Hi, we keep getting asked for a robot to load machine tools in mid-sized machining shops, and we have nothing to sell them. I'd like you to design our own floor-mounted, six-axis industrial arm: 15 kg payload including the gripper, 1.5 m reach, 400 a year. Assume the load's centre sits up to 80 mm in front of the tool flange. The three big axes should do at least 200 degrees a second and the wrist axes 330. It has to swing 150 degrees each way, and also put parts down 1 m behind itself by going over the top, because many cells have no room to swing round. Repeatability within 0.1 mm. It will live in coolant splash and metal dust.

Things you can't change: the tool flange is ISO 9409-1-50-4-M6. Customers' floor plates have four M16 anchors on a 290 mm square. Our cabinet runs on 220 V and 2.9 kW, and its cables end in two size 10B rectangular plugs, one for power and one for signals. Keep the arm under 210 kg so that the usual shop hoist can place it. If the control ever fails and one of the three big axes runs past its range at full speed and load, the arm has to be caught mechanically, and the customer must be able to get going again with cheap parts and without taking the robot off its anchors.

Build cost should stay below 9,000 euros, bought parts included. We have the usual machine-builder's shop: milling, turning, grinding, gear cutting, sheet metal, welding, painting and assembly. Foundries, forges, moulders, extruders and heat treaters are all within a day's drive.

## Design

**What the arm has to hold**

The worst static pose is the arm stretched level. The tool load then acts 590 + √(195² + 963²) = 1,573 mm from the shoulder axis, J2, and needs 15 × 9.81 × 1.573 = 231 N m. I estimate the links beyond J2 at 34, 22, 13 and 4 kg, which adds about 430 N m. J2 must therefore hold about 660 N m, and the same sum for the elbow, J3, gives about 265 N m. At the wrist the load sits 123 + 80 = 203 mm from the tilt axis, so J5 needs 30 N m plus about 2 for its own housing.

Each kilogram at the wrist costs 13.5 N m at J2. Mass therefore matters most at the far end.

**One arm on one side, with the elbow motor at the elbow**

A parallel linkage could bring the J3 drive down to the turret. That would take 9.7 kg of servo and reducer off the elbow and save 9.7 × 9.81 × 0.59 = 56 N m of the 660. A parallelogram loses its grip as it folds flat, so it gives less than 180 degrees of elbow travel, and it adds two links with bearings. With the drive in the joint, J3 gets 221 degrees. The arm can then fold in front and also stretch out behind.

The lower arm hangs on one side of the turret. A fork would need a second cheek and a second bearing at each joint, and the reducers' own angular contact bearings already carry these moments.

**Cables through the middle of J1**

A servo on the J1 axis would be simplest, but it would block the only place where cables can turn 168 degrees each way without being dragged round. I use a hollow cycloidal reducer with the motor beside it. A 37-tooth pinion drives a 111-tooth wheel; with the reducer's 33 to 1 that makes 99 to 1. A fixed tube with a 43 mm bore leads six cables up. They twist over about 900 mm, or 187 degrees a metre, of the 360 they are rated for.

**Motors and reducers, axis by axis**

- **J1:** a 2 kW servo gives 7.7 × 99 = 762 N m before losses, so the reducer's 490 N m governs. I estimate the inertia at full stretch at 100 kg m². The 1,225 N m peak then reaches 234 deg/s in about 0.33 s.
- **J2:** the same servo through 121 to 1. The rating is 780 N m against the 660 needed.
- **J3:** 1 kW through 121 to 1. It gives 330 N m rated against 265.
- **J4:** 400 W through spur gears and a hollow strain wave unit, 66.7 to 1. It gives 60 N m against 32 with the wrist bent square.
- **J5:** 200 W, belt and strain wave unit, 80 to 1. It gives 36 N m against 32.
- **J6:** the same 200 W servo, belt, mitre gears and strain wave unit, 50 to 1. Its 21 N m holds 15 kg up to 140 mm off the flange's axis.

Each motor has a brake and an absolute encoder. A small board in the base backs up the turn counts.

**The wrist, settled by price**

The two wrist motors could sit at the elbow and drive through nested shafts inside the forearm. That would take about 14 N m off J2, but it needs long shafts, more bearings and more gears. J2 has the torque to spare, so the motors lie across the fork, each on a slotted plate with one belt. The price aim also explains the shared parts: J1 and J2 use one servo, J5 and J6 another, and one wrist cover fits both sides.

**Iron up to the elbow, aluminium beyond it**

Base, turret and lower arm are ductile iron. At its narrowest the lower arm is a 92 x 111 mm box, and J2's peak of 1,960 N m bends it to about 30 MPa. Stiffness decides the material: its slope at the elbow drops the tool 0.5 mm under full load, where aluminium would give 1.2 mm. From the elbow outward everything cast is A356, which serves the 210 kg limit and J2's torque.

All of these are sand castings. At 400 a year that avoids metal dies for large cored shapes. It asks for draft, 2.5 mm of machining stock, and walls of 6 mm and more in the iron. Both reducer seats of the lower arm are finished in one holding, so that J2 and J3 stay parallel.

The six gears that we cut ourselves are hobbed and case hardened 16MnCr5. Those of J1 and J4 run at 11 and 16 m/s and go out to a gear grinder. Flanges, sleeves and caps are turned, and brackets, plates and folded covers are laser cut.

**Catching a runaway axis**

Rubber alone would need too much travel, so sacrificial metal takes the energy.

- **J1:** a 24 mm pin of 42CrMo4 meets a lug on the base. Its plastic moment is 24³/6 × 750 MPa = 1.73 kN m, so it yields at about 25 kN on a 69 mm lever and bends in its pocket, by 830 J / 1.73 kN m = 0.48 rad, or 28 degrees. It drops out through a window in the base, and the anchors stay tight.
- **J2:** two aluminium tubes, one for each way, fold at an estimated 22 kN. The 543 J then take 25 mm of a tube's 60 mm length, and the sinking arm's weight about 7 mm more backward and 5 forward. Forward, the elbow, 88 mm in radius, would strike the floor at about 126 degrees (438 + 590 × cos 126° = 91 mm). A horn on the arm therefore meets the front tube's buffer at 110 degrees, 165 mm below the axis. The 4 mm of buffer and 30 mm of tube are 12 degrees, so the elbow halts at 122, 37 mm above the floor. The horn's root bends to about 70 MPa.
- **J3:** two smaller tubes, one for each way, take 177 J at about 20 kN, or 9 mm, and the weight about 1 mm more.

**Cables, sealing and grease**

J1 and J2 have their own cables. The other four axes share a harness in a 30 mm conduit, which passes through a guide on the turret and inside the lower arm to a socket block in the elbow. From there four leads go through the hollow J4 axis, coil loosely in the forearm and end in a second block at the wrist. They twist 185 degrees over about 620 mm, or 298 degrees a metre.

The cast covers lie on NBR gaskets, the folded ones in sealant. Lip seals and O-rings keep the grease in, and J1 to J4 each have an inlet and an outlet.

**Building and servicing it**

The turret gets its stop pin and J1 reducer first and is lowered onto the base. The tube goes in from below, then the J1 and J2 drives. The lower arm follows, then the elbow, built on the bench, and last the wrist with its forearm. The harness is threaded from the elbow down. Every motor comes off from outside; J4's comes out on an adapter with its pinion. Two eyes lift the folded arm.

**Check against the brief**

- **Payload 15 kg, 80 mm out:** met statically on every axis; J5 is closest, at 32 of 36 N m.
- **Reach 1.5 m:** met, 155 + 590 + 785 = 1,530 mm to the wrist centre.
- **Speed:** met axis by axis; 220 deg/s at the slowest big axis and 372 at the slowest wrist axis. Lifting the fully stretched load at J2's top speed takes 660 × 3.84 = 2.5 kW, which its 2 kW motor can give only briefly; that case is to be tested.
- **Swing:** met, 168 degrees each way.
- **1 m behind:** met, 1,116 mm to the wrist centre with J2 at -60 and J3 at -120 degrees.
- **Repeatability 0.1 mm:** to be tested.
- **Splash and dust:** not yet met, and to be tested. Coolant can enter the base through the 3 mm gap under the turret and the stop pin's opening in the deck; a seal or cover must be added.
- **Tool flange, floor plate and plugs:** met in size, with four M6 on a 50 mm circle, 18 mm holes on a 290 mm square and two size 10B housings; their contact modules must still be matched to the cabinet's. The tool flange's front is turned down to the standard's 63 mm spigot, 8 mm long; at the 86 mm of the disc behind it, only tools that centre in its 31.5 mm bore would fit.
- **220 V, 2.9 kW:** to be tested. The motors' ratings add up to 5.8 kW, so the supply relies on them not all working hard at once. J1 alone takes 1,225 × 4.08 = 5.0 kW at peak torque and full speed, so the controller must cap the total power.
- **Mass under 210 kg:** to be tested. It is specified at 190 kg, the sum of my estimates with 117 kg for base and turret; the first arm must be weighed.
- **Run-past at full speed:** not yet met, and to be tested with drop tests of the tubes and a bending test of the pin. By the sums above, each of the three axes has a cheap part that takes its energy, both ways, once its motor is cut off. With J2's 1,960 N m and 660 of weight still pushing, the rear tube's 22 kN × 133 mm = 2,926 N m hardly slows it, so a cut-off independent of the control must be added. J2's forward range ends at 109 degrees for it.
- **Build cost of 9,000 euros:** not costed; reducers, servos, castings and our own hours must be priced before release. Sand castings, shared servos and the belt-driven wrist serve it.

Three more weak spots stay open. At full J1 speed and reach, weight and centrifugal force load the J1 bearing to an estimated 1,720 of its 1,764 N m, so the controller must leave J2 almost no acceleration there; if the weighed parts raise that load, J1 must turn slower. In the last 24 degrees backward of J2, the conduit bends tighter than the 105 mm it wants; programs should not cycle there, which the buyer has yet to agree to, and it needs a flex test; failing either, its loop must change. Forward it would do so only from 143 degrees on, beyond the stop. The heavy places of the castings are hard to feed, so the first ones should be sectioned, and the feeders changed where they show shrinkage.

design.py (build123d, millimetres) builds the pieces and their assembly, and ends with product, the parts list, where each made piece names the folder of its shop programs. Its other words: bodies: what moves as one, the first standing still; joins: how the copies of a body hold; joints: a tree, each at 0 in the pose drawn; couples: gears, screws, belts and cables; cables: drawn only; order: each copy with the way it comes from, and how far; show: about six seconds of the product at work; stands: false if it is held, hung or bolted down; mounted: what a wall, door or bench holds; yearly: how many are made in a year; spec: the ratings, loads, sizes and flows of such a product; drives: what moves each axis; tools: tool points with their payload; tolerances: datums, sizes and fits that matter, by piece. Part 1 of 5:

FILE: design.py
"""Six-axis industrial robot arm: 15 kg payload, 1.5 m reach, floor mounted."""

import functools
import math
from bisect import bisect
from itertools import accumulate
from typing import NamedTuple

from build123d import *


# ---------------------------------------------------------------- kinds of feature

PITCH = {3: 0.5, 4: 0.7, 5: 0.8, 6: 1.0, 8: 1.25, 10: 1.5, 16: 2.0}  # ISO 261, coarse
CLEAR = {3: 3.4, 4: 4.5, 5: 5.5, 6: 6.6, 8: 9, 10: 11}  # ISO 273, medium
HEAD = {3: 5.5, 4: 7, 5: 8.5, 6: 10, 8: 13, 10: 16, 16: 24}  # ISO 4762
SOCKET = {3: 2.5, 4: 3, 5: 4, 6: 5, 8: 6, 10: 8, 16: 14}
WAYS = {"+X": (1, 0, 0), "-X": (-1, 0, 0), "+Y": (0, 1, 0), "-Y": (0, -1, 0), "+Z": (0, 0, 1), "-Z": (0, 0, -1)}
CENTRE = [(0, 0)]
STOCK = 2.5  # machining stock on the castings
LEAD = 0.5  # lead-in chamfer of bores and spigots
FIT = 0.04  # play of a pilot in its bore; it comes off the shaft
RUN_OUT = 3  # pitches of drilled hole under a thread
GAUGE = 4  # the blade or pin that fits both halves of a zero mark
GASKET = (1, 0.8, 6)  # of the cast covers: thickness, the gap that it is squeezed into, width


class Holes(NamedTuple):
    """Holes in the face that looks along `way` at `level`; points are its other two coordinates.
    kind: drill, tap, ream, bore (flat floor, with a lead-in) or spot (flat floor)."""

    way: str
    level: float
    points: list
    d: float
    depth: float
    kind: str = "drill"
    fine: float = 0
    frame: Location = Location()  # of a face that stands askew

    @property
    def pitch(self):
        return self.fine or PITCH[self.d]

    @property
    def core(self):
        return round(self.d - self.pitch, 1)

    @property
    def floor(self):
        return self.level - self.depth * sum(WAYS[self.way])

    def places(self, lift=0.0):
        return [self.frame * spot(self.way, self.level, p) * Pos(0, 0, lift) for p in self.points]


class Notch(NamedTuple):
    """Half of a zero mark: a slot for the gauge, between two points of the face that looks along `way` at `level`."""

    way: str
    level: float
    ends: list
    depth: float = 4

    @property
    def floor(self):
        return self.level - self.depth * sum(WAYS[self.way])


def spot(way, level, point=(0, 0)):
    """A place on a face, with its Z along the way that the face looks."""
    at = list(point)
    at.insert("XYZ".index(way[1]), level)
    return Location(Plane(at, x_dir=(0, 1, 0) if way[1] == "X" else (1, 0, 0), z_dir=WAYS[way]))


def polar(r, angle, centre=(0, 0)):
    return centre[0] + r * math.cos(math.radians(angle)), centre[1] + r * math.sin(math.radians(angle))


def bolt_circle(d, count, start=0.0, centre=(0, 0)):
    return [polar(d / 2, start + 360 * k / count, centre) for k in range(count)]


def clusters(d, start, spread, centre=(0, 0)):
    """Three groups of bolts, between the crankshafts of a cycloidal reducer."""
    return [polar(d / 2, start + 120 * k + a, centre) for k in range(3) for a in spread]


def corners(u, v, centre=(0, 0)):
    return [(centre[0] + i * u, centre[1] + j * v) for i, j in ((1, 1), (-1, 1), (-1, -1), (1, -1))]


def mirrored(half):
    """An outline that is symmetric about its first coordinate's axis, from one half."""
    return [*half, *[(p[0], -p[1], *p[2:]) for p in half[::-1] if p[1]]]


# ---------------------------------------------------------------- axes

SHOULDER_X, SHOULDER_Z = 155, 438  # J1 to J2
ARM = 590  # J2 to J3
OFFSET = 195  # J3 to the J4 axis
SEAM = 200  # J3 to the forearm's seam
FOREARM = 560  # the seam to the wrist centre
HAND = 123  # the wrist centre to the tool face
LEAN, RISE = 28, 27
J1_RANGE, J4_RANGE, J5_RANGE, J6_RANGE = 168, 185, 115, 360  # each way
J2_RANGE = (-93, 109)  # from upright, forward positive; its stops meet at -94 and 110, and the front one halts the elbow above the floor
J3_RANGE = (-141, 80)  # from square to the lower arm, downward positive; its stops meet at -143 and 82, and hold an overrun before the wrist reaches the shoulder

# ---------------------------------------------------------------- end stops of J2 and J3


class Cup(NamedTuple):
    """A tube of 6063-T6 that folds up under an overrun, and is then replaced. One screw holds its floor; a soft plug in its mouth takes light knocks."""

    d: float
    bore: float
    length: float
    floor: float
    m: int
    pad: float  # the plug's head

    @property
    def holes(self):
        return Holes("+Z", self.floor, CENTRE, CLEAR[self.m], self.floor)


# At full speed, reach and load J2 brings 543 J: its cups fold at 22 kN, and stop it in 13 degrees backward and 10 forward. J3 brings 177 J: its cups fold at 20 kN, and stop it in 6.
J2_CUP, J3_CUP = Cup(32, 28.4, 60, 4, 8, 4), Cup(16, 12, 26, 3, 4, 2)
CUP_PLUG = (6, 0.4)  # the plug's shank: length, interference

# ---------------------------------------------------------------- bought drives


class Cycloid(NamedTuple):
    """Two-stage cycloidal reducer; heights are from the carrier's output face toward the motor."""

    name: str
    carrier: float  # diameter of the output
    bore: float
    nose: float  # where the case begins
    flange: tuple  # its two faces; the second seats
    od: float
    pcd: float
    screws: int
    m: int
    pilot: float
    length: float
    gears: tuple  # the faces of its three spur gears
    recess: tuple  # diameter and depth of the room for the input's hub
    module: float
    sun: int
    planet: int
    pins: int
    cranks: float  # angle of the first crankshaft
    bolts: tuple  # (thread, points) in the output face
    grams: int

    @property
    def ratio(self):
        return 1 + self.pins * self.planet / self.sun

    @property
    def crank_points(self):
        return bolt_circle(self.module * (self.sun + self.planet), 3, self.cranks)

    @property
    def case_points(self):
        return bolt_circle(self.pcd, self.screws, 180 / self.screws)

    @property
    def rings(self):
        """Mean diameter and height of the O-rings in the output face and round the pilot."""
        return (self.carrier - 8, GROOVE[1] - CORD / 2), (self.pilot - 2 * GROOVE[1] + CORD, self.flange[1] + 7)


class Servo(NamedTuple):
    """AC servo motor with brake and encoder; the shaft stands out along +Z from the mounting face."""

    name: str
    frame: float
    pcd: float
    m: int
    flange: float
    pilot: tuple  # diameter, height
    shaft: tuple  # diameter, length
    key: tuple  # width, height over the shaft; DIN 6885
    end: int  # thread in the shaft's end
    lengths: tuple  # stator, brake, encoder
    rotor: float
    socket: float  # thread of the power and encoder sockets; 0 for flying leads
    grams: int
    seal: tuple = ()  # of a shaft that stands in grease: bore, outside, width

    @property
    def collar(self):
        return self.pilot[1] + 1


class Wave(NamedTuple):
    """Closed strain wave unit with a crossed roller bearing; heights are from the flange's seat toward the output."""

    name: str
    od: float
    flange: tuple
    pcd: float
    screws: int
    m: int
    body: tuple  # diameter and end of the case on the output side
    back: tuple  # and on the input side
    output: tuple  # diameter, face
    bolts: tuple  # thread, points
    shaft: float  # the input's diameter inside the unit
    ratio: int
    grams: int


J2_CLUSTER, J3_CLUSTER = -8, -112  # angles of the bolt groups in the lower arm's pockets
J1_RV = Cycloid("cycloidal reducer 50C, hollow, 33 to 1, 490 N m, 1764 N m tilting", 150, 53, 7, (24, 48), 222, 204, 8, 10, 182, 65, (68, 76), (61, 17), 1.5, 44, 32, 44, 30,
                ((10, clusters(120, 90, (-22, 0, 22))),), 14600)
J2_RV = Cycloid("cycloidal reducer 80N, 121 to 1, 784 N m, 2150 N m tilting", 140, 22, 20, (29, 49), 189, 174, 16, 8, 160, 69, (8, 18), (40, 12), 1, 17, 51, 40, J2_CLUSTER + 60,
                ((8, clusters(116, J2_CLUSTER, (-22.5, -7.5, 7.5, 22.5))), (10, clusters(82, J2_CLUSTER, (0,)))), 9300)
J3_RV = Cycloid("cycloidal reducer 42N, 121 to 1, 412 N m, 1660 N m tilting", 116, 18, 24, (32, 49), 159, 147, 16, 6, 133, 63, (8, 18), (35, 24), 0.8, 17, 51, 40, J3_CLUSTER + 60,
                ((6, clusters(96, J3_CLUSTER, (-24, -8, 8, 24))), (8, clusters(72, J3_CLUSTER, (0,)))), 6300)
BIG = Servo("AC servo motor 130 frame, 2 kW, 220 V, 7.7 N m, 4500 rpm, brake 12 N m 24 V, thermal protector, 23-bit absolute encoder, oil seal", 130, 145, 8, 12, (110, 6), (22, 40), (6, 2.5), 6, (92, 34, 28), 76, 23, 8200, (27, 40, 6))
MID = Servo("AC servo motor 80 frame, 1 kW, 220 V, 3.2 N m, 5000 rpm, brake 4 N m 24 V, thermal protector, 23-bit absolute encoder, oil seal", 80, 90, 6, 8, (70, 3), (19, 35), (6, 2.5), 5, (88, 30, 24), 46, 17, 3400, (24, 35, 6))
SMALL = Servo("AC servo motor 60 frame, 400 W, 220 V, 1.27 N m, 6000 rpm, brake 1.5 N m 24 V, thermal protector, 23-bit absolute encoder, oil seal", 60, 70, 4, 7, (50, 3), (14, 30), (5, 2), 5, (70, 29, 20), 34, 0, 1600, (19, 30, 5))
WRIST = Servo("AC servo motor 60 frame, 200 W, 220 V, 0.64 N m, 6000 rpm, brake 1.3 N m 24 V, thermal protector, 23-bit absolute encoder", 60, 70, 4, 7, (50, 3), (11, 30), (4, 1.5), 0, (51, 29, 20), 34, 0, 1200)
J4_WAVE = Wave("strain wave reducer, sealed, size 32 with hollow shaft, 50 to 1, 76 N m", 147, (0, 11), 132, 12, 5, (115, 24), (115, -32.5), (97, 27), (5, bolt_circle(72, 12)), 44, 50, 4360)
J5_WAVE = Wave("strain wave reducer, unit 20 with input shaft, 80 to 1, 44 N m", 93, (-7, 0), 82, 8, 5, (72, 26), (48, -5), (56, 30), (5, bolt_circle(42, 6, 30)), 20, 80, 1050)
J6_WAVE = Wave("strain wave reducer, unit 17, 50 to 1, 21 N m", 79, (0, 8), 72, 8, 4, (62, 23), (48, -14), (44, 28), (5, bolt_circle(21, 6)), 22, 50, 680)
J4_INPUT = (54, -39.5, 36)  # the hollow input's pilot, end and bore
J4_INPUT_THREADS = Holes("-Z", J4_INPUT[1], bolt_circle(45, 6), 4, 7, "tap")
J6_HUB_SEAT = Holes("+Z", J6_WAVE.output[1] - 16, CENTRE, 6, 4, "spot")  # a screw draws the wave generator against its shaft's shoulder
J6_OUTPUT_DOWEL = Holes("+Z", J6_WAVE.output[1], [(0, -18.5)], 3, 5, "ream")
CORD, GROOVE = 2, (2.8, 1.6)  # O-rings, and their grooves' width and depth
J6_FACE_RING, J6_PILOT_RING = 11.5, -7  # they shut in the grease of the J6 unit: mean diameter of the one under the tool flange, height of the one round its pilot

# ---------------------------------------------------------------- gears, belts and bearings


class Gear(NamedTuple):
    module: float
    teeth: int
    face: tuple  # from, to along its axis

    @property
    def tip(self):
        return self.module * (self.teeth + 2)

    @property
    def root(self):
        return self.module * (self.teeth - 2.5)

    @property
    def rim(self):
        """The blank's rim; the teeth are chamfered at both ends, and so find their way into mesh."""
        r, (z0, z1), c = self.tip / 2, self.face, self.module
        return [(r - c, z0), (r, z0 + c), (r, z1 - c), (r - c, z1)]


def centres(a, b):
    return a.module * (a.teeth + b.teeth) / 2


# All six gears are case hardened, wheels to 58 HRC and pinions to 60, and then ground in their bores. The flanks of J1 bear 860 MPa at the motor's peak, of the 1500 that they endure.
BACKLASH = 0.06  # off each tooth
J1_PINION, J1_WHEEL = Gear(1.5, 37, (31.5, 45.5)), Gear(1.5, 111, (0, 12))
J4_PINION, J4_WHEEL = Gear(1.5, 48, (17.5, 30.5)), Gear(1.5, 64, (0, 12))
J2_INPUT, J3_INPUT = Gear(J2_RV.module, J2_RV.sun, (93, 105)), Gear(J3_RV.module, J3_RV.sun, (67, 79))
KEY_ROOM, BEARING_GRIP = 0.3, 0.01  # over a key; of a k5 journal
HUB_WALL = 7  # of the pinions, round the motor's shaft
INPUT_ROOM, INPUT_WEB = 2, 5  # the input gears' bore beyond the shaft's end, and the wall behind it
RELIEF = (4, 3)  # at the floor of that bore, for broach and wheel: width, depth
END_WASHERS = {BIG: (30, 4), SMALL: (22, 3)}  # they hold the pinions on
CRANK, ECCENTRIC = 12, 16  # the reducers' crankshafts
J1_WHEEL_BORE = Holes("-Z", 0, CENTRE, 70, J1_WHEEL.face[1], "bore")
J1_WHEEL_SEATS = Holes("+Z", J1_WHEEL.face[1], bolt_circle(84, 6), 9.5, 5.5, "spot")
J1_WHEEL_HOLES = Holes("+Z", J1_WHEEL_SEATS.floor, J1_WHEEL_SEATS.points, CLEAR[5], J1_WHEEL_SEATS.floor)
J4_WHEEL_HUB = 64
J4_WHEEL_PILOT = Holes("+Z", J4_WHEEL.face[1] + 4, CENTRE, J4_INPUT[0], 4, "bore")
J4_WHEEL_BORE = Holes("+Z", J4_WHEEL.face[1], CENTRE, J4_INPUT[2], J4_WHEEL.face[1])
J4_WHEEL_HOLES = Holes("-Z", 0, J4_INPUT_THREADS.points, CLEAR[4], J4_WHEEL.face[1])
MITRE_MODULE, MITRE_TEETH, MITRE_FACE = 1.25, 20, 5.5
MITRE_HUB, MITRE_BORE, MITRE_FRONT, MITRE_BACK = 20, 8, 9, 24
MITRE_THREAD = Holes("+Y", MITRE_HUB / 2, [(0, 19.5)], 4, MITRE_HUB / 2, "tap")
MITRE_SHIM = (MITRE_BORE, 14, 0.5)  # DIN 988; chosen from 0.1 to 1 at assembly, to set the backlash
BELT_LAND, BELT_BACK, BELT_TOOTH = 0.572, 1.168, [(0.6, 1.94), (1.35, 1.2), (1.6, 0)]
BELT_PITCH, BELT_WIDTH, PULLEY_TEETH = 5, 9, 24  # HTD 5M
PULLEY_Y, PULLEY_HUB, PULLEY_FLANGE, PULLEY_FACE = 62, (26, 6), (42, 1), 10
PULLEY_THREAD = Holes("+Y", PULLEY_HUB[0] / 2, [(0, PULLEY_HUB[1] / 2)], 3, PULLEY_HUB[0] / 2, "tap")
BELT_Y = PULLEY_Y + PULLEY_HUB[1] + PULLEY_FLANGE[1] + PULLEY_FACE / 2
B6002, B6808, B6812 = (15, 32, 9), (40, 52, 7), (60, 78, 10)  # ISO 15: bore, outside, width
WASHER, PLUG_RING = (4.3, 9, 0.8), (10.2, 13.5, 1)  # ISO 7089; DIN 7603
TOOTHED_WASHER, NUT = (5.3, 10, 0.6), (8, 4.7)  # DIN 6797, pressed flat; ISO 4032 M5: across flats, height
TERMINAL, HOSE_ELBOW, OUTLET_LENGTH = (5.3, 9.5, 0.8, 17.8), (15, 23.5), 22  # hole, ring, thickness, end; the hose's height, and its mouth
J1_SEAL, J4_SEAL = (50, 72, 8), (30, 47, 7)  # DIN 3760

# ---------------------------------------------------------------- base

BASE_R, BASE_TOP, BASE_WALL = 153, 152, 8
FOOT, FOOT_TOP, FOOT_CUT, FOOT_INNER = 175, 24, 26, 112
TOWER_X, TOWER_TOP, TOWER_STEP = (42, 68), 144, (161, 150)  # the step on each: its outer face, top
FLANK = [(66, TOWER_TOP - 1), (88, 68), (106, 43), (146, FOOT_TOP + 1)]
RIB_Y, RIB = 88, [(126, 112), (150, FOOT_TOP - 2)]
SILL, SILL_TOP = [(120, 0), (120, 114), (152, 114), (167, 45), (167, 0)], 18
DATUM_X, DATUM_TOP, DATUM_Y = (38, 63), 48, 180
BOX_REAR, BOX_Y, BOX_TOP, BOX_STEP = -280, 106, 137, (-222, 145)
DECK = (92, 104)
J1_FACE = 107  # the reducer's output face
J1_SEAT = J1_FACE + J1_RV.flange[1]
DECK_BOSS = (85, 86, 112)  # radius, underside, top
SHEET, BEND_R, CORNER_GAP = 2, 2, 0.2  # the two folded covers
COVER_PLAY = 0.7  # each seats on the sides that have screws, and has this much room across; polyurethane sealant fills it and the corners, and isn't drawn
CONNECTOR_COVER = (102, 184, 28)  # high, wide, deep
CONNECTOR_AT = (-310, 75)  # its outer face and its middle's height
BATTERY_COVER = (68, 170, 32)
BATTERY_AT = (-241, 178)
COLLAR_END, SPIGOT_TOP = -304, 158  # the covers slip over these
BATTERY_POCKET, BATTERY_FLOOR = (50, 150, 11), 146
# The J1 stop meets at 169 degrees each way. An overrun at full speed, reach and load brings 830 J: the pin yields at 1730 N m, 25 kN on the lug,
# and takes that up by bending 28 degrees in its pocket, while its seat bears 160 MPa. With J1 at 90 degrees it is seen through the window in the base's far side;
# its set screw is undone through the turret's window, and it drops through the deck and comes out there.
STOP_R, STOP_PIN = 126, (24, 107, 145)  # the pin under the turret: diameter, its lower end, length
STOP_GROOVE, STOP_SLEEVE = (243, 8.4, 21), (23.5, 30, 18)  # for its set screw: height, width, diameter; its buffer: bore, outside, height
STOP_WINDOW, STOP_WINDOW_PAD = (30, 46, 122, 106), (45, 160, 140)  # half width, from, to, its inner end in the deck; its pad: half width, face, top
PANE, PANE_Z = (72, 108, 3), 84  # over it: wide, high, thick; its middle
PANE_HOLES = Holes("+Z", PANE[2], [(0, -47), (0, 47)], CLEAR[5], PANE[2])
PANE_THREADS = Holes("+Y", STOP_WINDOW_PAD[1], [(x, PANE_Z + z) for x, z in PANE_HOLES.points], 5, 9, "tap")
STOP_LUG = (113, 18, 127)  # on the base's deck: inner end, thickness, top
J1_BASE_MARK = Notch("+Z", BASE_TOP, [(BASE_R - BASE_WALL - 3, 0), (BASE_R + 3, 0)])
ANCHORS = Holes("+Z", FOOT_TOP - 2, corners(145, 145), 18, FOOT_TOP - 2)  # for M16 anchor bolts
ANCHOR_SEATS = Holes("+Z", FOOT_TOP + 12, ANCHORS.points, 32, 14, "spot")
BASE_PILOT = Holes("+Z", DECK_BOSS[2], CENTRE, J1_RV.carrier, DECK_BOSS[2] - J1_FACE, "bore")
BASE_BOLTS = Holes("-Z", DECK_BOSS[1], J1_RV.bolts[0][1], CLEAR[10], J1_FACE - DECK_BOSS[1])
BASE_TUBE_BORE = Holes("-Z", DECK_BOSS[1], CENTRE, 54, J1_FACE - DECK_BOSS[1], "bore")
BASE_TUBE_THREADS = Holes("-Z", DECK_BOSS[1], bolt_circle(72, 4, 45), 5, 10, "tap")
BASE_DRAIN = Holes("-Z", DECK_BOSS[1], [polar(60, J1_RV.cranks + 240)], 9.73, J1_FACE - DECK_BOSS[1], "tap", 0.907)  # G1/8; a hose leads the old grease to the rear
COLLAR_SCREW_X = -296
COLLAR_THREADS = [Holes("-Y", SHEET - CONNECTOR_COVER[1] / 2, [(COLLAR_SCREW_X, CONNECTOR_AT[1] + z) for z in (-24, 24)], 5, 10, "tap"),
                  Holes("+Z", CONNECTOR_AT[1] + CONNECTOR_COVER[0] / 2 - SHEET, [(COLLAR_SCREW_X, y) for y in (20, 70)], 5, 10, "tap")]
SPIGOT_THREADS = Holes("-X", BATTERY_AT[0] - BATTERY_COVER[0] / 2 + SHEET, [(y, 152) for y in (-50, 50)], 5, 7, "tap")
BOARD, BOARD_HOLES, BOARD_LIFT = (44, 124, 1.6), corners(18, 58), 4  # the encoder battery board
BOARD_Y, BOARD_CORNER, BOARD_PLUG = -8, 3, 54
CELLS, CELL_PEGS, CELL_PEG = [(-9.5, 10), (9.5, 10)], [(6, -2.75), (-6, -49.23)], 2.64  # the plus pins of the two AA holders, and the holes of their pegs
BOARD_THREADS = Holes("+Z", BATTERY_FLOOR, [(BATTERY_AT[0] + x, BOARD_Y + y) for x, y in BOARD_HOLES], 3, 8, "tap")
BATTERY_WAY = Holes("+Z", BATTERY_FLOOR, [(BATTERY_AT[0], 65)], 16, 22)
HAN, HAN_LEVERS = (93, 43, 28), 57  # bulkhead housings, size 10B, and their width over the locking levers
HAN_AT, HAN_WINDOW, HAN_SCREWS = [(0, -60), (0, 14)], (60, 35), (41.5, 16)  # signal and power
CLINCH = (4, 5.4, 0.9, 7.9, 2)  # self-clinching nut: thread, shank and its length, body and its height
HAN_HOLES = Holes("+Z", SHEET, [p for centre in HAN_AT for p in corners(*HAN_SCREWS, centre)], CLINCH[1], SHEET)
OUTLET, OUTLET_HOLE = (16, 19, 8), Holes("-Z", 0, [(-4, 66)], 16.2, SHEET)  # the J1 grease outlet: thread, hexagon, hose
EARTH_STUD, EARTH_STUD_HOLE = 12, Holes("+Z", SHEET, [(28, 68)], 5, SHEET)  # the cover's own earth; paint is masked round it
CONNECTOR_COVER_HOLES = [Holes("+Y", CONNECTOR_COVER[1] / 2, [(z - CONNECTOR_AT[1], x - CONNECTOR_AT[0]) for x, z in COLLAR_THREADS[0].points], CLEAR[5], SHEET),
                         Holes("+X", CONNECTOR_COVER[0] / 2, [(-y, x - CONNECTOR_AT[0]) for x, y in COLLAR_THREADS[1].points], CLEAR[5], SHEET)]
BATTERY_COVER_HOLES = Holes("-X", -BATTERY_COVER[0] / 2, [(y, BATTERY_AT[1] - z) for y, z in SPIGOT_THREADS.points], CLEAR[5], SHEET)

# ---------------------------------------------------------------- turret

TURRET_PARTING = -10
TURRET_RING = (150, 168)
TURRET_ROWS = [  # height; rear, front; near side, far side; fullness
    (170, -153, 153, -153, 153, 2.0), (200, -150, 160, -149, 149, 2.05), (245, -128, 185, -126, 120, 2.4), (292, -108, 213, -102, 78, 3.4),
    (340, -20, 238, -76, 58, 4.5), (390, 38, 255, -64, 46, 6), (SHOULDER_Z, 48, 262, -62, 44, 7), (SHOULDER_Z + 107, 48, 262, -62, 44, 7)]
TURRET_WALL, TURRET_DECK = 8, 228
RIM_POCKETS = [(12, 40), (128, 47), (185, 80), (275, 73)]  # start and span; they lighten the rim
SHOULDER = (SHOULDER_X, SHOULDER_Z)
SHOULDER_RING = (102, -68)
J2_FACE, J2_MOTOR_Y = -88, 24  # the reducer's output face and the motor's face
J2_SEAT = J2_FACE + J2_RV.flange[1]
J1_MOTOR_AT, J1_MOTOR_Z = (0, centres(J1_PINION, J1_WHEEL)), 236
J1_MOTOR_PAD = (67, 81)  # half width, and radius over its corners
J1_WHEEL_Z, J1_BEARING_Z, J1_SEAL_Z = 191, 205, 224
TURRET_WINDOW = [(118, 232, 14), (142, 232, 14), (168, 280, 20), (168, 318, 20), (118, 318, 20)]  # in the far wall, for the cables of the J2 motor and the stop pin's set screw; the strut behind it carries the shoulder
BAY_Y, BAY_X = -52, 70  # the bay of the J1 motor lies beyond and behind these
BRACKET_Y, BRACKET_T = -156, 6
BRACKET_PAD = [(-62, 182), (62, 182), (62, 236), (-62, 236)]
BRACKET = [(-126, 190, 4), (-50, 181, 60), (66, 181, 8), (66, 250, 8), (6, 316, 8), (-20, 292, 8), (-62, 244, 20), (-126, 230, 4)]
BRACKET_SPARES = [(14, 215), (30, 227), (-118, 198)]
GUIDE_AT, GUIDE_TURN = (20, 274), 30  # its slope keeps the level loop off the bracket when the arm lies back
STUD_BOSS, MARK_BOSS, SPARE_BOSS = (75, 290, 13), (58, 352, -50), (-68, 264, 14)
BOSS_Y = -125
SHELF, SHELF_TOP = (-202, 42, 186), 203  # it ends short of the battery cover, which lifts off past it
SHELF_CLAMP, SHELF_CLAMP_TURN = (-171, 0), 70  # it sends the conduit off along the level loop
# It is lifted folded (J2 at -65, J3 at 75, J5 at 90 degrees), on two upright slings from a spreader: they pass either side of the arm, and its centre of mass hangs under the line through the eyes.
EYE_THREAD = Holes("+Z", 324, [(-54, -90)], 10, 20, "tap")
LIFT_PAD = (64, 15, 31, 530)  # behind the shoulder: its middle, half width, far face, top
LIFT_BRACKET, LIFT_AT, LIFT_TURN = (88, 30, 15), (68, -1), 104  # it carries the second eye out past the forearm: reach, width, thickness; its first screw
LIFT_HOLES = Holes("+Z", LIFT_BRACKET[2], [(0, 0), (22, 0)], CLEAR[8], LIFT_BRACKET[2])
LIFT_EYE_THREAD = Holes("+Z", LIFT_BRACKET[2], [(LIFT_BRACKET[0], 0)], EYE_THREAD.d, LIFT_BRACKET[2], "tap")
LIFT_THREADS = Holes("+Z", LIFT_PAD[3], [polar(x, LIFT_TURN, LIFT_AT) for x, _ in LIFT_HOLES.points], 8, 18, "tap")
J2_CUP_THREAD, J2_CUP_LUG = Holes("+Z", 286, [(22, -127)], J2_CUP.m, 19, "tap"), 18  # the rear stop of J2 stands on a column over the bracket's pad: its half width
J2_FRONT_THREAD, J2_FRONT_RIB = Holes("+X", 126, [(-127, 273)], J2_CUP.m, 19, "tap"), (30, 100, 230, 278)  # the front one lies on a lug, which a rib ties to that column
J2_MARK_LUG = (8, 112, -54)  # on top of the shoulder: half width, radius, far face
J2_TURRET_MARK = Notch("-Y", SHOULDER_RING[1], [(SHOULDER_X, SHOULDER_Z + r) for r in (94, J2_MARK_LUG[1] + 3)])
J1_TURRET_MARK = Notch("-Z", J1_SEAT, [(TURRET_RING[0] - 11, 0), (TURRET_RING[0] + 3, 0)])
STOP_POCKET, STOP_SEAT = (108, 143, 186, 31), 22  # the stop pin bends in it: from, to, top, half width; half width of the pin's boss on the deck
EYE = ((10, 17), 25, (45, 25), 45)  # DIN 580 M10: shank, collar, ring, height
CENTRE_GEAR_THREADS = Holes("+Z", J1_WHEEL_Z - J1_FACE, J1_WHEEL_SEATS.points, 5, 6, "tap")
TURRET_PILOT = Holes("-Z", J1_SEAT, CENTRE, J1_RV.pilot, J1_RV.length - J1_RV.flange[1] + 1, "bore")
TURRET_THREADS = Holes("-Z", J1_SEAT, J1_RV.case_points, J1_RV.m, 20, "tap")
TURRET_BEARING = Holes("-Z", J1_BEARING_Z + 1, CENTRE, B6812[1] + 0.02, B6812[2] - 1, "bore")  # H7, for retaining compound
TURRET_STOP_BORE = Holes("-Z", STOP_POCKET[2], [(STOP_R, 0)], STOP_PIN[0], sum(STOP_PIN[1:]) - STOP_POCKET[2], "bore")
STOP_PIN_THREAD = Holes("+Y", STOP_SEAT, [(STOP_R, STOP_GROOVE[0])], 8, STOP_SEAT - STOP_GROOVE[2] / 2, "tap")
TURRET_SEAL = Holes("-Z", TURRET_BEARING.floor, CENTRE, J1_SEAL[1], J1_SEAL_Z - TURRET_BEARING.floor, "bore")
TUBE_GROMMET = (74, 5)  # it turns with the turret, caps the J1 tube and keeps the cables off its rim: flange, its thickness
TUBE_GROMMET_HOLE = Holes("-Z", J1_SEAL_Z, CENTRE, 68, TURRET_DECK - J1_SEAL_Z, "spot")
J1_MOTOR_PILOT = Holes("+Z", J1_MOTOR_Z, [J1_MOTOR_AT], BIG.pilot[0], BIG.pilot[1] + 1, "bore")
J1_MOTOR_THREADS = Holes("+Z", J1_MOTOR_Z, bolt_circle(BIG.pcd, 4, 45, J1_MOTOR_AT), BIG.m, 15, "tap")
J1_FILLER = Holes("+Z", TURRET_DECK - 2, [(-62, 30)], 10, 22, "tap", 1)
J1_FILLER_SEAT = Holes("+Z", TURRET_DECK + 2, J1_FILLER.points, 16, 4, "spot")
SHOULDER_CHAMBER = (94, -13, 3)  # the grease room: radius, from, to
SHOULDER_ROOM = Holes("-Y", SHOULDER_RING[1], [SHOULDER], J2_RV.od + 2, J2_SEAT - SHOULDER_RING[1], "spot")
SHOULDER_PILOT = Holes("-Y", J2_SEAT, [SHOULDER], J2_RV.pilot, J2_RV.length - J2_RV.flange[1] + 1, "bore")
SHOULDER_THREADS = Holes("-Y", J2_SEAT, bolt_circle(J2_RV.pcd, J2_RV.screws, 180 / J2_RV.screws, SHOULDER), J2_RV.m, 17, "tap")
J2_MOTOR_SEAT = (68, 20)  # half width and corner radius of its recess
J2_MOTOR_PILOT = Holes("+Y", J2_MOTOR_Y, [SHOULDER], BIG.pilot[0], J2_MOTOR_Y - SHOULDER_CHAMBER[2] + 2, "bore")
J2_MOTOR_THREADS = Holes("+Y", J2_MOTOR_Y, bolt_circle(BIG.pcd, 4, 45, SHOULDER), BIG.m, 15, "tap")
J2_FILLER = Holes("+Z", SHOULDER_Z + 108, [(SHOULDER_X - 8, -4)], 10, 16, "tap", 1)
BRACKET_THREADS = Holes("-Y", BRACKET_Y, [(52, 224), (52, 194), (-47, 194), (-8, 215)], 6, 12, "tap")
SPARE_THREAD = Holes("-Y", BOSS_Y, [SPARE_BOSS[:2]], 6, 10, "tap")

# ---------------------------------------------------------------- conduit and its clamps


class Clamp(NamedTuple):
    """A saddle and a strap, on two screws."""

    bore: float
    bite: float  # each half is this much short of a half circle, so that a closed clamp squeezes
    length: float
    span: float  # of the screws
    axis: float  # the bore's axis over the saddle's foot

    @property
    def holes(self):
        return Holes("+Z", self.axis + CLAMP_EAR, [(0, -self.span / 2), (0, self.span / 2)], CLEAR[CLAMP_SCREW], self.axis + CLAMP_EAR)


CONDUIT = 30
LINER = (31, 40, 46, 3, 4)  # the rubber round the six bare cables: bore, outside, flange, its thickness, radius of its mouths
CONDUIT_CLAMP, HARNESS_CLAMP = Clamp(CONDUIT + 1, 1, 60, 52, 22), Clamp(LINER[1], 0.5, 72, 64, 27)
CLAMP_WIDTH, CLAMP_WALL, CLAMP_EAR, CLAMP_FILLET = 20, 4, 6, 2.5
CLAMP_SCREW = 4
STRAP_SEAM = (1, 0.5, 40, 44)  # round the conduit's straps: width, depth, its cutter, degrees each way from the crown
BASE_CLAMP = (-200, 110)  # it grips the cables under the roof of the rear box
BASE_CLAMP_THREADS = Holes("-Z", BASE_CLAMP[1], bolt_circle(HARNESS_CLAMP.span, 2, 90, (BASE_CLAMP[0], 0)), CLAMP_SCREW, 9, "tap")
EARTH_THREAD = Holes("-Z", BASE_CLAMP[1], [(BASE_CLAMP[0], -44)], 5, 9, "tap")
BASE_CLAMP_BOSS = 108
SHELF_THREADS = Holes("+Z", SHELF_TOP, bolt_circle(CONDUIT_CLAMP.span, 2, SHELF_CLAMP_TURN + 90, SHELF_CLAMP), CLAMP_SCREW, 9, "tap")
SHELF_RELIEF = (20, 1)  # in the turret's skin, between two rim pockets, for the clamp's inner end: width, gap
SHELF_RELIEF_ENDS = [polar(side * CLAMP_WIDTH / 2, SHELF_CLAMP_TURN, polar((CONDUIT_CLAMP.length - SHELF_RELIEF[0]) / 2 + SHELF_RELIEF[1], SHELF_CLAMP_TURN - 90, SHELF_CLAMP)) for side in (-1, 1)]
TURRET_CLAMP_Z, BRIDGE = 248, (16, 42, 31)  # it grips all six cables on the J1 axis, from a bridge over the tube: thickness, half width, half its span
TURRET_CLAMP_THREADS = Holes("-X", HARNESS_CLAMP.axis, [(y, TURRET_CLAMP_Z) for _, y in HARNESS_CLAMP.holes.points], CLAMP_SCREW, 9, "tap")
GUIDE, GUIDE_FOOT, GUIDE_SPAN = (36, 50, 16, 6), (72, 6), 60  # the level loop feeds through this sliding holder as J2 swings, and is free to slant in it: bore, outside, width, radius of its mouths
GUIDE_THREADS = Holes("+Z", BRACKET_T, bolt_circle(GUIDE_SPAN, 2, GUIDE_TURN + 90, GUIDE_AT), CLAMP_SCREW, BRACKET_T, "tap")
BRACKET_HOLES = Holes("+Z", BRACKET_T, BRACKET_THREADS.points, CLEAR[6], BRACKET_T)
BRACKET_SPARE_HOLES = Holes("+Z", BRACKET_T, BRACKET_SPARES, 5, BRACKET_T)

# ---------------------------------------------------------------- lower arm: X from J2 to J3, Z toward the rear

SHOULDER_HUB, ELBOW_HUB = 97, 72
ARM_ROWS = [  # along; half width; outer face, inner face; the inner edge's bevel
    (-110, 97, -122, -71, 2), (0, 97, -144, -71, 2), (60, 84, -174, -74, 4), (130, 64, -219, -98, 10), (200, 54, -240, -118, 14), (300, 48, -244, -129, 15),
    (400, 46, -237, -126, 15), (460, 50, -215, -111, 12), (525, 61, -176, -90, 6), (ARM, 72, -138, -86, 2), (ARM + 90, 72, -114, -86, 2)]
ARM_WALL, ARM_EDGE, ARM_DRAFT = 6, 12, 0.02
ARM_TUNNEL = (95, 496, 40)  # its sections: from, to, step
ARM_HUB_FACES = (-70, -64)
POCKETS = [((0, 72), (122, 33), -113), ((ARM, 56), (469, 32), -106)]  # (place, radius) at the hub and at the tip; floor
ARM_CLAMPS, ARM_CLAMP_SEAT = [tip for _, (tip, _), _ in POCKETS], -171
ARM_PADS, ARM_PAD = (199, 393), (24, 74, 3)
ARM_BLOCK = ((130, 172), (-144, -110), 77)  # the rear stop of J2: along, across, its face
ARM_HORN, ARM_HORN_Y = [(41, -40), (101.7, -165, 3), (118, -165, 6), (120, -75), (120, -40)], (-148, -106)  # the front one: its first edge meets the cup; its two sides at the root
ARM_LUG, ARM_LUG_Y = [(12, 56), (21, 88), (62, 88), (57, 40)], (-104, -87)  # it carries the upper stop of J3, from J3; its two faces
ARM_LUG_POCKET, ARM_MARK = ((26, 45, 50, 77), 4), (68, 45)  # in its outer face: outline, depth; the J3 zero mark
STOP, STOP_AT, STOP_Y = 16, (99, -13), -77.5  # the cap screw on the elbow that meets both cups: thread, radius and angle; the cups' plane
J3_STOPS = [(82, 3.5, -112), (-143, 18, -90)]  # J3 where its head meets a cup, that cup's skew, and its backing's root
BACKING, BACKING_TOP = [(0, -46), (0, 9), (14, 6), (22, -10), (22, -30), (12, -46)], -66  # from the cup's seat: back, outward
J2_ARM_MARK = Notch("+Y", ARM_HUB_FACES[0], [(SHOULDER_HUB - 13, 0), (SHOULDER_HUB - 2, 0)])
J3_FACE = -86  # the reducer's output face
ARM_PILOTS = [Holes("+Y", top, [(x, 0)], rv.carrier, top - face, "bore") for x, rv, top, face in ((0, J2_RV, ARM_HUB_FACES[0], J2_FACE), (ARM, J3_RV, ARM_HUB_FACES[1], J3_FACE))]
ARM_FLOORS = [Holes("-Y", floor - 6, [(x, 0)], 2 * r - 4, 6, "spot") for (x, r), _, floor in POCKETS]
ARM_BOLTS = [Holes("-Y", floor, [(x + u, -v) for u, v in points], CLEAR[m], face - floor) for ((x, _), _, floor), rv, face in zip(POCKETS, (J2_RV, J3_RV), (J2_FACE, J3_FACE)) for m, points in rv.bolts]
ARM_PLUGS = [Holes("-Y", POCKETS[0][2], [polar(48, -J2_RV.cranks - 120)], 10, 25, "tap", 1), Holes("-Y", POCKETS[1][2], [polar(38, 120 - J3_RV.cranks, (ARM, 0))], 10, 20, "tap", 1)]
ARM_CLAMP_THREADS = Holes("-Y", ARM_CLAMP_SEAT, [(x, z) for x in ARM_CLAMPS for _, z in CONDUIT_CLAMP.holes.points], CLAMP_SCREW, 9, "tap")
ARM_MARK_HOLE = Holes("-Y", -97, [(ARM + ARM_MARK[0], ARM_MARK[1])], GAUGE, 11)


def j3_cup_seat(angle, skew):
    """On the lower arm: its Z looks at the stop screw's head at this angle of J3, its X away from the axis."""
    head, side = 270 + STOP_AT[1] - angle, -math.copysign(1, angle)
    back = head + side * (90 + skew)
    x, z = polar(HEAD[STOP] / 2 + J3_CUP.length, back, polar(STOP_AT[0], head, (ARM, 0)))
    (ux, uz), (vx, vz) = polar(1, back), polar(1, back - side * 90)
    return Location(Plane((x, STOP_Y, z), x_dir=(vx, 0, vz), z_dir=(-ux, 0, -uz)))


J3_CUP_THREADS = [Holes("+Z", 0, CENTRE, J3_CUP.m, 9, "tap", frame=j3_cup_seat(angle, skew)) for angle, skew, _ in J3_STOPS]

# ---------------------------------------------------------------- elbow: origin on J3, X along the forearm

ELBOW_R, ELBOW_SIDE, ELBOW_PARTING = 88, -62, -10
J3_SEAT, J3_MOTOR_Y = J3_FACE + J3_RV.flange[1], 0
HEAD_X = (106, 160)  # the J4 gear case: the motor's face, the joint to the J4 housing
J4_AXIS = (0, OFFSET)
J4_MOTOR_TURN = -54
J4_MOTOR_AT = polar(centres(J4_PINION, J4_WHEEL), J4_MOTOR_TURN, J4_AXIS)
HEAD_R, LOBE_R = 80, 55
LEG = {-59: [(40, -72), (78, -48), (108, 20), (132, 150), (84, 150), (84, 78), (40, 78)],
       -36: [(46, -75), (104, -46), (143, 22), (157, 150), (82, 150), (82, 80), (40, 80)],
       ELBOW_PARTING: [(46, -77), (111, -46), (157, 28), (159, 150), (81, 150), (81, 81), (40, 81)],
       30: [(78, -30), (111, -34), (155, 34), (157, 150), (108, 150), (104, 70), (78, 50)]}  # outlines at these depths
LEG_ROOM = [(-48, 116, 125), (-32, 135, 141), (-15, 145, 148)]  # cored from the far side: depth; its front, low and high
BOX_X, BOX_RIM, BOX_WALL, BOX_CORNER = 0, -74, 6, 10
BOX = [(BOX_RIM, 148), (-18, 149), (28, 186), (28, 262), (6, 282), (BOX_RIM, 288)]  # the cable box, across and high
BOX_LUG = ((9, 23), (-73, -59), 299)  # for the user's hoses: along, across, top
WEB = [(24, 160), (28, 137), (54, 115), (90, 115), (90, 160)]  # it shields the J4 motor
PIN_BOSS = (*polar(*STOP_AT), 16, -68)  # of the J3 stop screw: place, radius, face
COVER_X = (BOX_X, 178)  # it is solid where it overhangs the box
COVER = [(BOX_RIM, 148), (-80, 149), (-124, 178), (-103, 275), (-80, 287), (BOX_RIM, 288)]
COVER_WALL, COVER_SEAT, COVER_BLEND = 4, -96, 4
COVER_SCREWS = [(38, 271), (150, 271), (152, 183), (26, 178)]
COVER_EARS = [(38, 280), (152, 271), (153, 183), (9, 178)]  # where their bosses and the gasket's ears meet the rim
CONDUIT_HOLE, CONDUIT_BOSS = Holes("-Y", -130, [(102, 232)], 44, 50, "spot"), (27, -98)  # the boss, inside, carries a grommet: radius, face
CONDUIT_PLATE = (78, 142, 208, 256, 6)  # it holds the conduit's fitting on the housing, under the cover: along, high, thickness
FITTING = (10, 36, 6, 38, 28)  # thread's length, hexagon and its height, body and its end
FITTING_THREAD = Holes("+Z", CONDUIT_PLATE[4], CONDUIT_HOLE.points, 32, CONDUIT_PLATE[4], "tap", 1.5)
FITTING_ROOM = [(19, -62), (14, -30)]  # behind it, in the housing: radius, floor

CONDUIT_PLATE_THREADS = Holes("-Y", BOX_RIM, [(134, 220), (134, 244)], 5, 12, "tap")
CONDUIT_PLATE_HOLES = Holes("+Z", CONDUIT_PLATE[4], CONDUIT_PLATE_THREADS.points, CLEAR[5], CONDUIT_PLATE[4])
J3_ELBOW_MARK = Notch("-Y", ELBOW_SIDE, [(-ARM_MARK[1] * f, ARM_MARK[0] * f) for f in (0.96, 1.01)])  # it takes the pin from the lower arm's hole
J4_SEAT, J4_RING = 176, (86, SEAM - 2)
J4_WHEEL_X, J4_SEAL_X = 124.5, 111
ELBOW_ROOM = Holes("-Y", ELBOW_SIDE, CENTRE, J3_RV.od + 2, J3_SEAT - ELBOW_SIDE, "spot")
ELBOW_PILOT = Holes("-Y", J3_SEAT, CENTRE, J3_RV.pilot, J3_RV.length - J3_RV.flange[1] + 1, "bore")
ELBOW_THREADS = Holes("-Y", J3_SEAT, J3_RV.case_points, J3_RV.m, 15, "tap")
PIN_THREAD = Holes("-Y", PIN_BOSS[3], [PIN_BOSS[:2]], STOP, 28, "tap")
COVER_THREADS = Holes("-Y", BOX_RIM, COVER_SCREWS, 6, 11, "tap")
COVER_HOLES = Holes("+Y", BOX_RIM, COVER_SCREWS, CLEAR[6], BOX_RIM - COVER_SEAT)
COVER_RECESSES = Holes("-Y", -130, COVER_SCREWS, 18, 130 + COVER_SEAT, "spot")
J3_MOTOR_SEAT = Holes("+Y", J3_MOTOR_Y + 4, CENTRE, 112, 4, "spot")
J3_MOTOR_PILOT = Holes("+Y", J3_MOTOR_Y, CENTRE, MID.pilot[0], 17, "bore")
J3_MOTOR_THREADS = Holes("+Y", J3_MOTOR_Y, bolt_circle(MID.pcd, 4, 45), MID.m, 11, "tap")
J3_FILLER = Holes("+Y", J3_MOTOR_Y, [(0, -48.5)], 10, 16, "tap", 1)
GLAND_THREAD, GLAND_BOSS = Holes("+Y", 31, [(30, 202)], 32, 12, "tap", 1.5), 21  # the leads of the J3 and J4 motors leave the box through it
GLAND, GLAND_INSERT = (8, 36, 5, 34, 26), (25, 14, 7)  # thread's length, hexagon and its height, dome nut and its end; its insert: diameter, length, radius of its holes' circle
GLAND_LEADS = [(7, 45), (5, 315), (6, 135), (5, 225)]  # power and encoder of J3, then of J4: diameter, angle of its hole


class Plug(NamedTuple):
    """A latching plug; no kind enters the socket of another."""

    name: str
    size: tuple
    post: float = 0  # a guide post in its socket keeps the smaller plugs out


POWER_PLUG = Plug("9-pole plug with latch, 4.2 mm pitch, 400 V 16 A", (13.6, 13.6))  # three phases, earth, brake pair, protector pair, screen, as the other plugs
ENCODER_PLUG = Plug("8-pole screened plug with latch, 3.5 mm pitch, 50 V 3 A", (15, 8))  # 5 V, data and battery pairs, screen
HARNESS_PLUGS = [Plug("24-pole plug with latch and guide post, 4.2 mm pitch, 400 V 16 A", (26.2, 17.8), 3), Plug("32-pole screened plug with latch and guide post, 3 mm pitch, 50 V 3 A", (25, 13), 3)]
USES = ("power", "encoder")
CODES, CODE_RIB = {"J4": -5.6, "J3": -3.6, "J5": 3.6, "J6": 5.6}, 1.2  # each axis has its own place for a rib beside the latch
PLUG_LENGTH, LEAD_LATCH, LEAD_SOCKET = 20, (4, 1, 0.9, 0.6), 9  # its latch: width, thickness, gap, barb; its socket's depth
JUNCTION, JUNCTION_AT, JUNCTION_SCREWS = (96, 40, 18), (55.5, 239), [(-31, -3), (2, -3)]
JUNCTION_COLUMNS, JUNCTION_ROWS = (-39, 16.5), (9, -12)  # an axis a column: the first, pitch; the power row and the encoder row
HARNESS_SOCKETS = [(33, 7), (33, -9.5)]
CLIP, CLIP_AT, CLIP_CIRCLE = (13, 1.4, 12, 14.5), (86, 8), 4.2  # it grips the wrist's leads on the J4 axis: bore, band, width, its screw's offset; along, its post's face; radius of the leads' circle
CLIP_THREAD = Holes("-Y", CLIP_AT[1], [(CLIP_AT[0], OFFSET + CLIP[3])], 5, 9, "tap")
JUNCTION_THREADS = Holes("+Y", BOX[2][0], [(JUNCTION_AT[0] + u, JUNCTION_AT[1] + v) for u, v in JUNCTION_SCREWS], 4, BOX_WALL, "tap")
DOWEL, SMALL_DOWEL = 16, 8
HEAD_PILOT = Holes("+X", HEAD_X[1], [J4_AXIS], J4_WAVE.back[0], HEAD_X[1] - J4_SEAT - J4_WAVE.back[1] + 1, "bore")
HEAD_FLOOR = J4_SEAL_X + J4_SEAL[2] + 1
HEAD_PAD = 28  # radius of a cast pad round the seal; it is faced down to the floor, where the wheel's screw heads run
HEAD_SEAL = Holes("+X", HEAD_FLOOR, [J4_AXIS], J4_SEAL[1], HEAD_FLOOR - J4_SEAL_X, "bore")
HEAD_INNER = [polar(66, a, J4_AXIS) for a in (15, 75, 135, 225)]  # under the reducer's flange
HEAD_OUTER = [polar(47.5, J4_MOTOR_TURN + a, J4_MOTOR_AT) for a in (-70, 0, 70)]
HEAD_THREADS = Holes("+X", HEAD_X[1], HEAD_INNER + HEAD_OUTER, 6, 13, "tap")
HEAD_DOWELS = Holes("+X", HEAD_X[1], [polar(47.5, J4_MOTOR_TURN + 35, J4_MOTOR_AT), polar(66, 165, J4_AXIS)], 6, 10, "ream")
ADAPTER, ADAPTER_RING = (102, 9, 78, 13), 83  # the J4 motor comes out on it with its pinion: flange, its thickness, pilot, its end
ADAPTER_HOLES = Holes("-Z", 0, bolt_circle(93, 4, J4_MOTOR_TURN + 45), CLEAR[4], ADAPTER[1])
ADAPTER_THREADS = Holes("-Z", 0, bolt_circle(SMALL.pcd, 4, 45), SMALL.m, 8, "tap")
J4_MOTOR_SEAT = Holes("-X", HEAD_X[0] + ADAPTER[1] - 4, [J4_MOTOR_AT], ADAPTER[0] + 2, 4, "spot")
J4_MOTOR_PILOT = Holes("-X", J4_MOTOR_SEAT.floor, [J4_MOTOR_AT], ADAPTER[2], HEAD_FLOOR - J4_MOTOR_SEAT.floor, "spot")
J4_MOTOR_THREADS = Holes("-X", J4_MOTOR_SEAT.floor, [(J4_MOTOR_AT[0] + y, J4_MOTOR_AT[1] + z) for y, z in ADAPTER_HOLES.points], 4, 9, "tap")
J4_OUTLET_SEAT = Holes("+Y", 82, [(130, OFFSET + 20)], 16, 8, "spot")
J4_OUTLET = Holes("+Y", J4_OUTLET_SEAT.floor, J4_OUTLET_SEAT.points, 10, 24, "tap", 1)
WING_X = (COVER_X[1] + 1, SEAM - 4)
WING = ([(-40, 140), (-80, 149), (-124, 178), (-103, 275), (-80, 287), (-30, 290)], [(-40, 146), (-76, 158), (-110, 186), (-76, 279), (-62, 287), (-30, 288)])
J4_ROOM = Holes("+X", J4_RING[1], [J4_AXIS], J4_WAVE.od + 2, J4_RING[1] - J4_SEAT, "spot")
J4_BORE = Holes("+X", J4_SEAT, [J4_AXIS], J4_WAVE.back[0] + 1, J4_SEAT - HEAD_X[1], "spot")  # it clears the reducer, which the elbow housing alone centres
J4_HOUSING_MARK = Notch("+X", J4_RING[1], [(-r, OFFSET) for r in (J4_ROOM.d / 2 - 2, J4_RING[0] + 1)], 1.5)
J4_THREADS = Holes("+X", J4_SEAT, bolt_circle(J4_WAVE.pcd, J4_WAVE.screws, 0, J4_AXIS), J4_WAVE.m, 11, "tap")
J4_HOUSING_SEATS = Holes("+X", J4_SEAT, HEAD_THREADS.points, 11, 7, "spot")
J4_HOUSING_HOLES = Holes("+X", J4_HOUSING_SEATS.floor, HEAD_THREADS.points, CLEAR[6], J4_HOUSING_SEATS.floor - HEAD_X[1])
J4_HOUSING_DOWEL, DOWEL_SLOT = Holes("-X", HEAD_X[1], HEAD_DOWELS.points[:1], 6, 9, "ream"), 7.5  # the second dowel stands in a slot of this length, which points at the first
J4_FILLER = Holes("+X", J4_SEAT - 2, [polar(22, J4_MOTOR_TURN, J4_MOTOR_AT)], 10, 14, "tap", 1)
J4_FILLER_SEAT = Holes("+X", J4_SEAT + 2, J4_FILLER.points, 16, 4, "spot")

# ---------------------------------------------------------------- forearm: origin at its seam

OUTPUT_R, OUTPUT_Z = 78, (0.5, 12, 15)  # the J4 output flange: back, front, spigot's top
OUTPUT_FACE = J4_SEAT + J4_WAVE.output[1] - SEAM
FOREARM_PILOT = 100
FOREARM_OUTSIDE = [(68, 71, 30), (122, 45, 40)]  # along, radius, blend
FOREARM_INSIDE = [(0, 47), (20, 47), (36, 54), (84, 54), (118, 39)]
SCALLOP, SCALLOP_X = 61, 36
NECK_X, NECK, NECK_CUT = (254, 284.5), (51, 52), 9
NECK_PILOT, NECK_BORE = (84, 5), 44  # the wrist seats on the pilot's end
NECK_END = NECK_X[1] + NECK_PILOT[1]
FOREARM_PAD = (18, 30, 26, -82)
FOREARM_BOSS = (50, 11, -79)
FOREARM_POINTS = [polar(69, a + b) for a in (45, 135, 225, 315) for b in (-10, 10)]
FOREARM_BORE = Holes("-X", OUTPUT_Z[1], CENTRE, FOREARM_PILOT, 5, "bore")
FOREARM_HOLES = Holes("-X", OUTPUT_Z[1], FOREARM_POINTS, CLEAR[6], SCALLOP_X - OUTPUT_Z[1])
NECK_SEAT = Holes("-X", 268, CENTRE, 70, 4, "spot")  # the wrist's screws stand inside, and are driven through the open root
NECK_BUSH = Holes("+X", NECK_END, CENTRE, 46, 14, "bore")  # a rubber bush in it grips the wrist's leads, and the fork shuts it in
BUSH_GRIP, BUSH_CIRCLE = 0.6, 10  # its interference; radius of its holes' circle
WRIST_LEADS = [(6, 45), (5, 135), (6, 315), (5, 225)]  # power and encoder of J5, then of J6: diameter, angle in the J4 sleeve
COIL, COIL_TURNS = (32, 25), 2.5  # they lie in the forearm in a loose coil, as far as the bush: radius, start
NECK_HOLES = Holes("+X", NECK_END, bolt_circle(58, 8, 22.5), CLEAR[6], NECK_END - NECK_SEAT.floor)
NECK_DOWEL = Holes("+X", NECK_END, [(0, 34)], 6, 10, "ream")  # it and the next clock the forearm at both ends
FOREARM_DOWEL = Holes("-X", OUTPUT_Z[1], [(0, 66)], 6, 10, "ream")
OUTPUT_DOWEL = Holes("+Z", OUTPUT_Z[1], FOREARM_DOWEL.points, 6, 8, "ream")
J4_OUTPUT_MARKS = [Notch("+Z", OUTPUT_Z[1], [polar(OUTPUT_R - 2, a), polar(OUTPUT_R + 3, a)], OUTPUT_Z[1]) for a in (180, 270)]  # zero, and a quarter turn
FOREARM_PLUG = Holes("-Y", FOREARM_BOSS[2], [(FOREARM_BOSS[0], 0)], 10, 10, "tap", 1)  # a blind spare port
OUTPUT_HOLES = Holes("+Z", OUTPUT_Z[2], J4_WAVE.bolts[1], CLEAR[5], OUTPUT_Z[2])
OUTPUT_THREADS = Holes("+Z", OUTPUT_Z[1], FOREARM_POINTS, 6, OUTPUT_Z[1], "tap")
SLEEVE_THREADS = Holes("+Z", OUTPUT_Z[2], bolt_circle(44, 4, 45), 4, 12, "tap")
SLEEVE = (J4_SEAL[0], 25, SEAM + OUTPUT_Z[2] - J4_SEAL_X + 3, 54, 4, (33, 6), (27.2, 4.5))  # outside, bore, length, flange, its thickness, spigot, and the lip's lead-in to DIN 3760: tip, length
SLEEVE_HOLES = Holes("-Z", -SLEEVE[4], SLEEVE_THREADS.points, CLEAR[4], SLEEVE[4])
TUBE = (J1_SEAL[0], 43, TURRET_DECK - 1 - DECK_BOSS[1], 84, 6, (BASE_TUBE_BORE.d, 18), (46, 6))  # the same of the J1 cable tube
TUBE_HOLES, TUBE_RING = Holes("-Z", -TUBE[4], BASE_TUBE_THREADS.points, CLEAR[5], TUBE[4]), 10

# ---------------------------------------------------------------- wrist: origin at its centre

FORK_Y, FORK_Z, FORK_GAP = 58, 61, 46
FORK_REAR = NECK_X[1] + 0.5 - FOREARM
FORK_SIDE = [(-302, 0), (-267, FORK_Z), (48, FORK_Z), (83, 0)]
CROTCH, CROTCH_CUT = -93, 16
CHEEK_RIBS, CHEEK_RIB = [((-57, 29), (-77, 50)), ((-27, 42), (-36, 51))], (2.5, 1.2)  # inside the cheeks: their ends; half width, height
FORK_ROOM = (-256, -100, 38, 55)  # from, to, half width, half height
WINDOW, PLATE_RECESS = (FORK_ROOM[0], -104, 39), (-254, -102, 49)  # from, to, half height
J5_MOTOR_X, J6_MOTOR_X, PLATE_Y = -140, -210, 50
PLATE, PLATE_SLOTS, PLATE_TRAVEL = (64, 97, 6), corners(18, 44), 5
WRIST_BLOCK, WRIST_BLOCK_X = (20, 68, 2, 21), -216  # the wrist motors are plugged into it, under the far cover: long, wide, underside, top
WRIST_SOCKETS, WRIST_SOCKET_Y = (24.75, 8.25, -24.75, -8.25), 10  # power and encoder of J5, then of J6
WRIST_BLOCK_THREADS = Holes("+Y", PLATE_Y, [(WRIST_BLOCK_X, z) for z in (-44, 44)], 4, 12, "tap")
LID_LIP, LID_TOP, LID_LOW, LID_WALL = 66, 92, 86, 4
LID_CROWN = [(-284, 0), (-260, 41), (10, 41), (34, 0)]
LID_STEP = (-216, -192)
LID_SCREWS = mirrored([(-258, 55), (-175, 55), (-60, 55), (51, 42)])
LID_SEAT = 65
LID_HOLES = Holes("+Y", -FORK_Y, LID_SCREWS, CLEAR[4], LID_SEAT - FORK_Y)
LID_NOTCHES = Holes("-Y", -LID_TOP, LID_SCREWS, 16, LID_TOP - LID_SEAT, "spot")
LID_THREADS = [Holes(way, sum(WAYS[way]) * FORK_Y, LID_SCREWS, 4, 6.5, "tap") for way in ("-Y", "+Y")]
PLATE_THREADS = [Holes(way, sum(WAYS[way]) * PLATE_Y, [(x + u, v) for u, v in PLATE_SLOTS], 4, 12, "tap") for way, x in (("-Y", J6_MOTOR_X), ("+Y", J5_MOTOR_X))]
PLATE_PILOT = Holes("-Z", 0, CENTRE, WRIST.pilot[0], PLATE[2], "bore")
PLATE_MOTOR_THREADS = Holes("-Z", 0, bolt_circle(WRIST.pcd, 4, 45), WRIST.m, PLATE[2], "tap")
FORK_PILOT = Holes("-X", FORK_REAR, CENTRE, NECK_PILOT[0], NECK_END - FOREARM - FORK_REAR, "bore")
FORK_THREADS = Holes("-X", FORK_PILOT.floor, NECK_HOLES.points, 6, FORK_ROOM[0] - FORK_PILOT.floor, "tap")
FORK_DOWEL = Holes("-X", FORK_PILOT.floor, NECK_DOWEL.points, 6, 9, "ream")
J5_FORK_MARK = Holes("-Y", -FORK_Y, [(74, 0)], GAUGE, FORK_Y - FORK_GAP)  # under the near cover, which closes it
J5_SEAT = 56
J5_ROOM = Holes("+Y", FORK_Y, CENTRE, J5_WAVE.od + 2, FORK_Y - J5_SEAT, "spot")
J5_BORE = Holes("+Y", J5_SEAT, CENTRE, J5_WAVE.body[0], J5_SEAT - FORK_GAP, "bore")
J5_THREADS = Holes("+Y", J5_SEAT, bolt_circle(J5_WAVE.pcd, J5_WAVE.screws, 22.5), J5_WAVE.m, 12, "tap")
CAP_BORE = Holes("-Y", -FORK_Y, CENTRE, 80, FORK_Y - FORK_GAP, "bore")
CAP_THREADS = Holes("-Y", -FORK_Y, bolt_circle(90, 4, 45), 4, 12, "tap")
CAP = (99, 4, 49.5, 48)  # the bearing cap: flange, its thickness, its inner end, its lip's bore
CAP_BEARING_Y, CAP_JOURNAL = 52, B6808[0] + 0.02  # an m6 journal
CAP_HOLES = Holes("+Z", FORK_Y + CAP[1], CAP_THREADS.points, CLEAR[4], CAP[1])
TILT_R, TILT_Y, TILT_FRONT, TILT_NOSE = 50, 44, 80, 45
TILT_PAD = (-8, 46, 16, 55)
TILT_BAND = (68, 51)
TILT_CHAMBER, TILT_WALL_Y = 27, 18
J5_FACE = J5_SEAT - J5_WAVE.output[1]
TILT_ROOM = Holes("+Y", TILT_Y, CENTRE, J5_WAVE.body[0] + 2, TILT_Y - J5_FACE - 3, "spot")
TILT_PILOT = Holes("+Y", TILT_ROOM.floor, CENTRE, J5_WAVE.output[0], 3, "bore")
TILT_HOLES = Holes("+Y", J5_FACE, J5_WAVE.bolts[1], CLEAR[5], J5_FACE - TILT_WALL_Y)
J5_TILT_MARK = Holes("-Y", -TILT_Y, J5_FORK_MARK.points, GAUGE, 5, "spot")
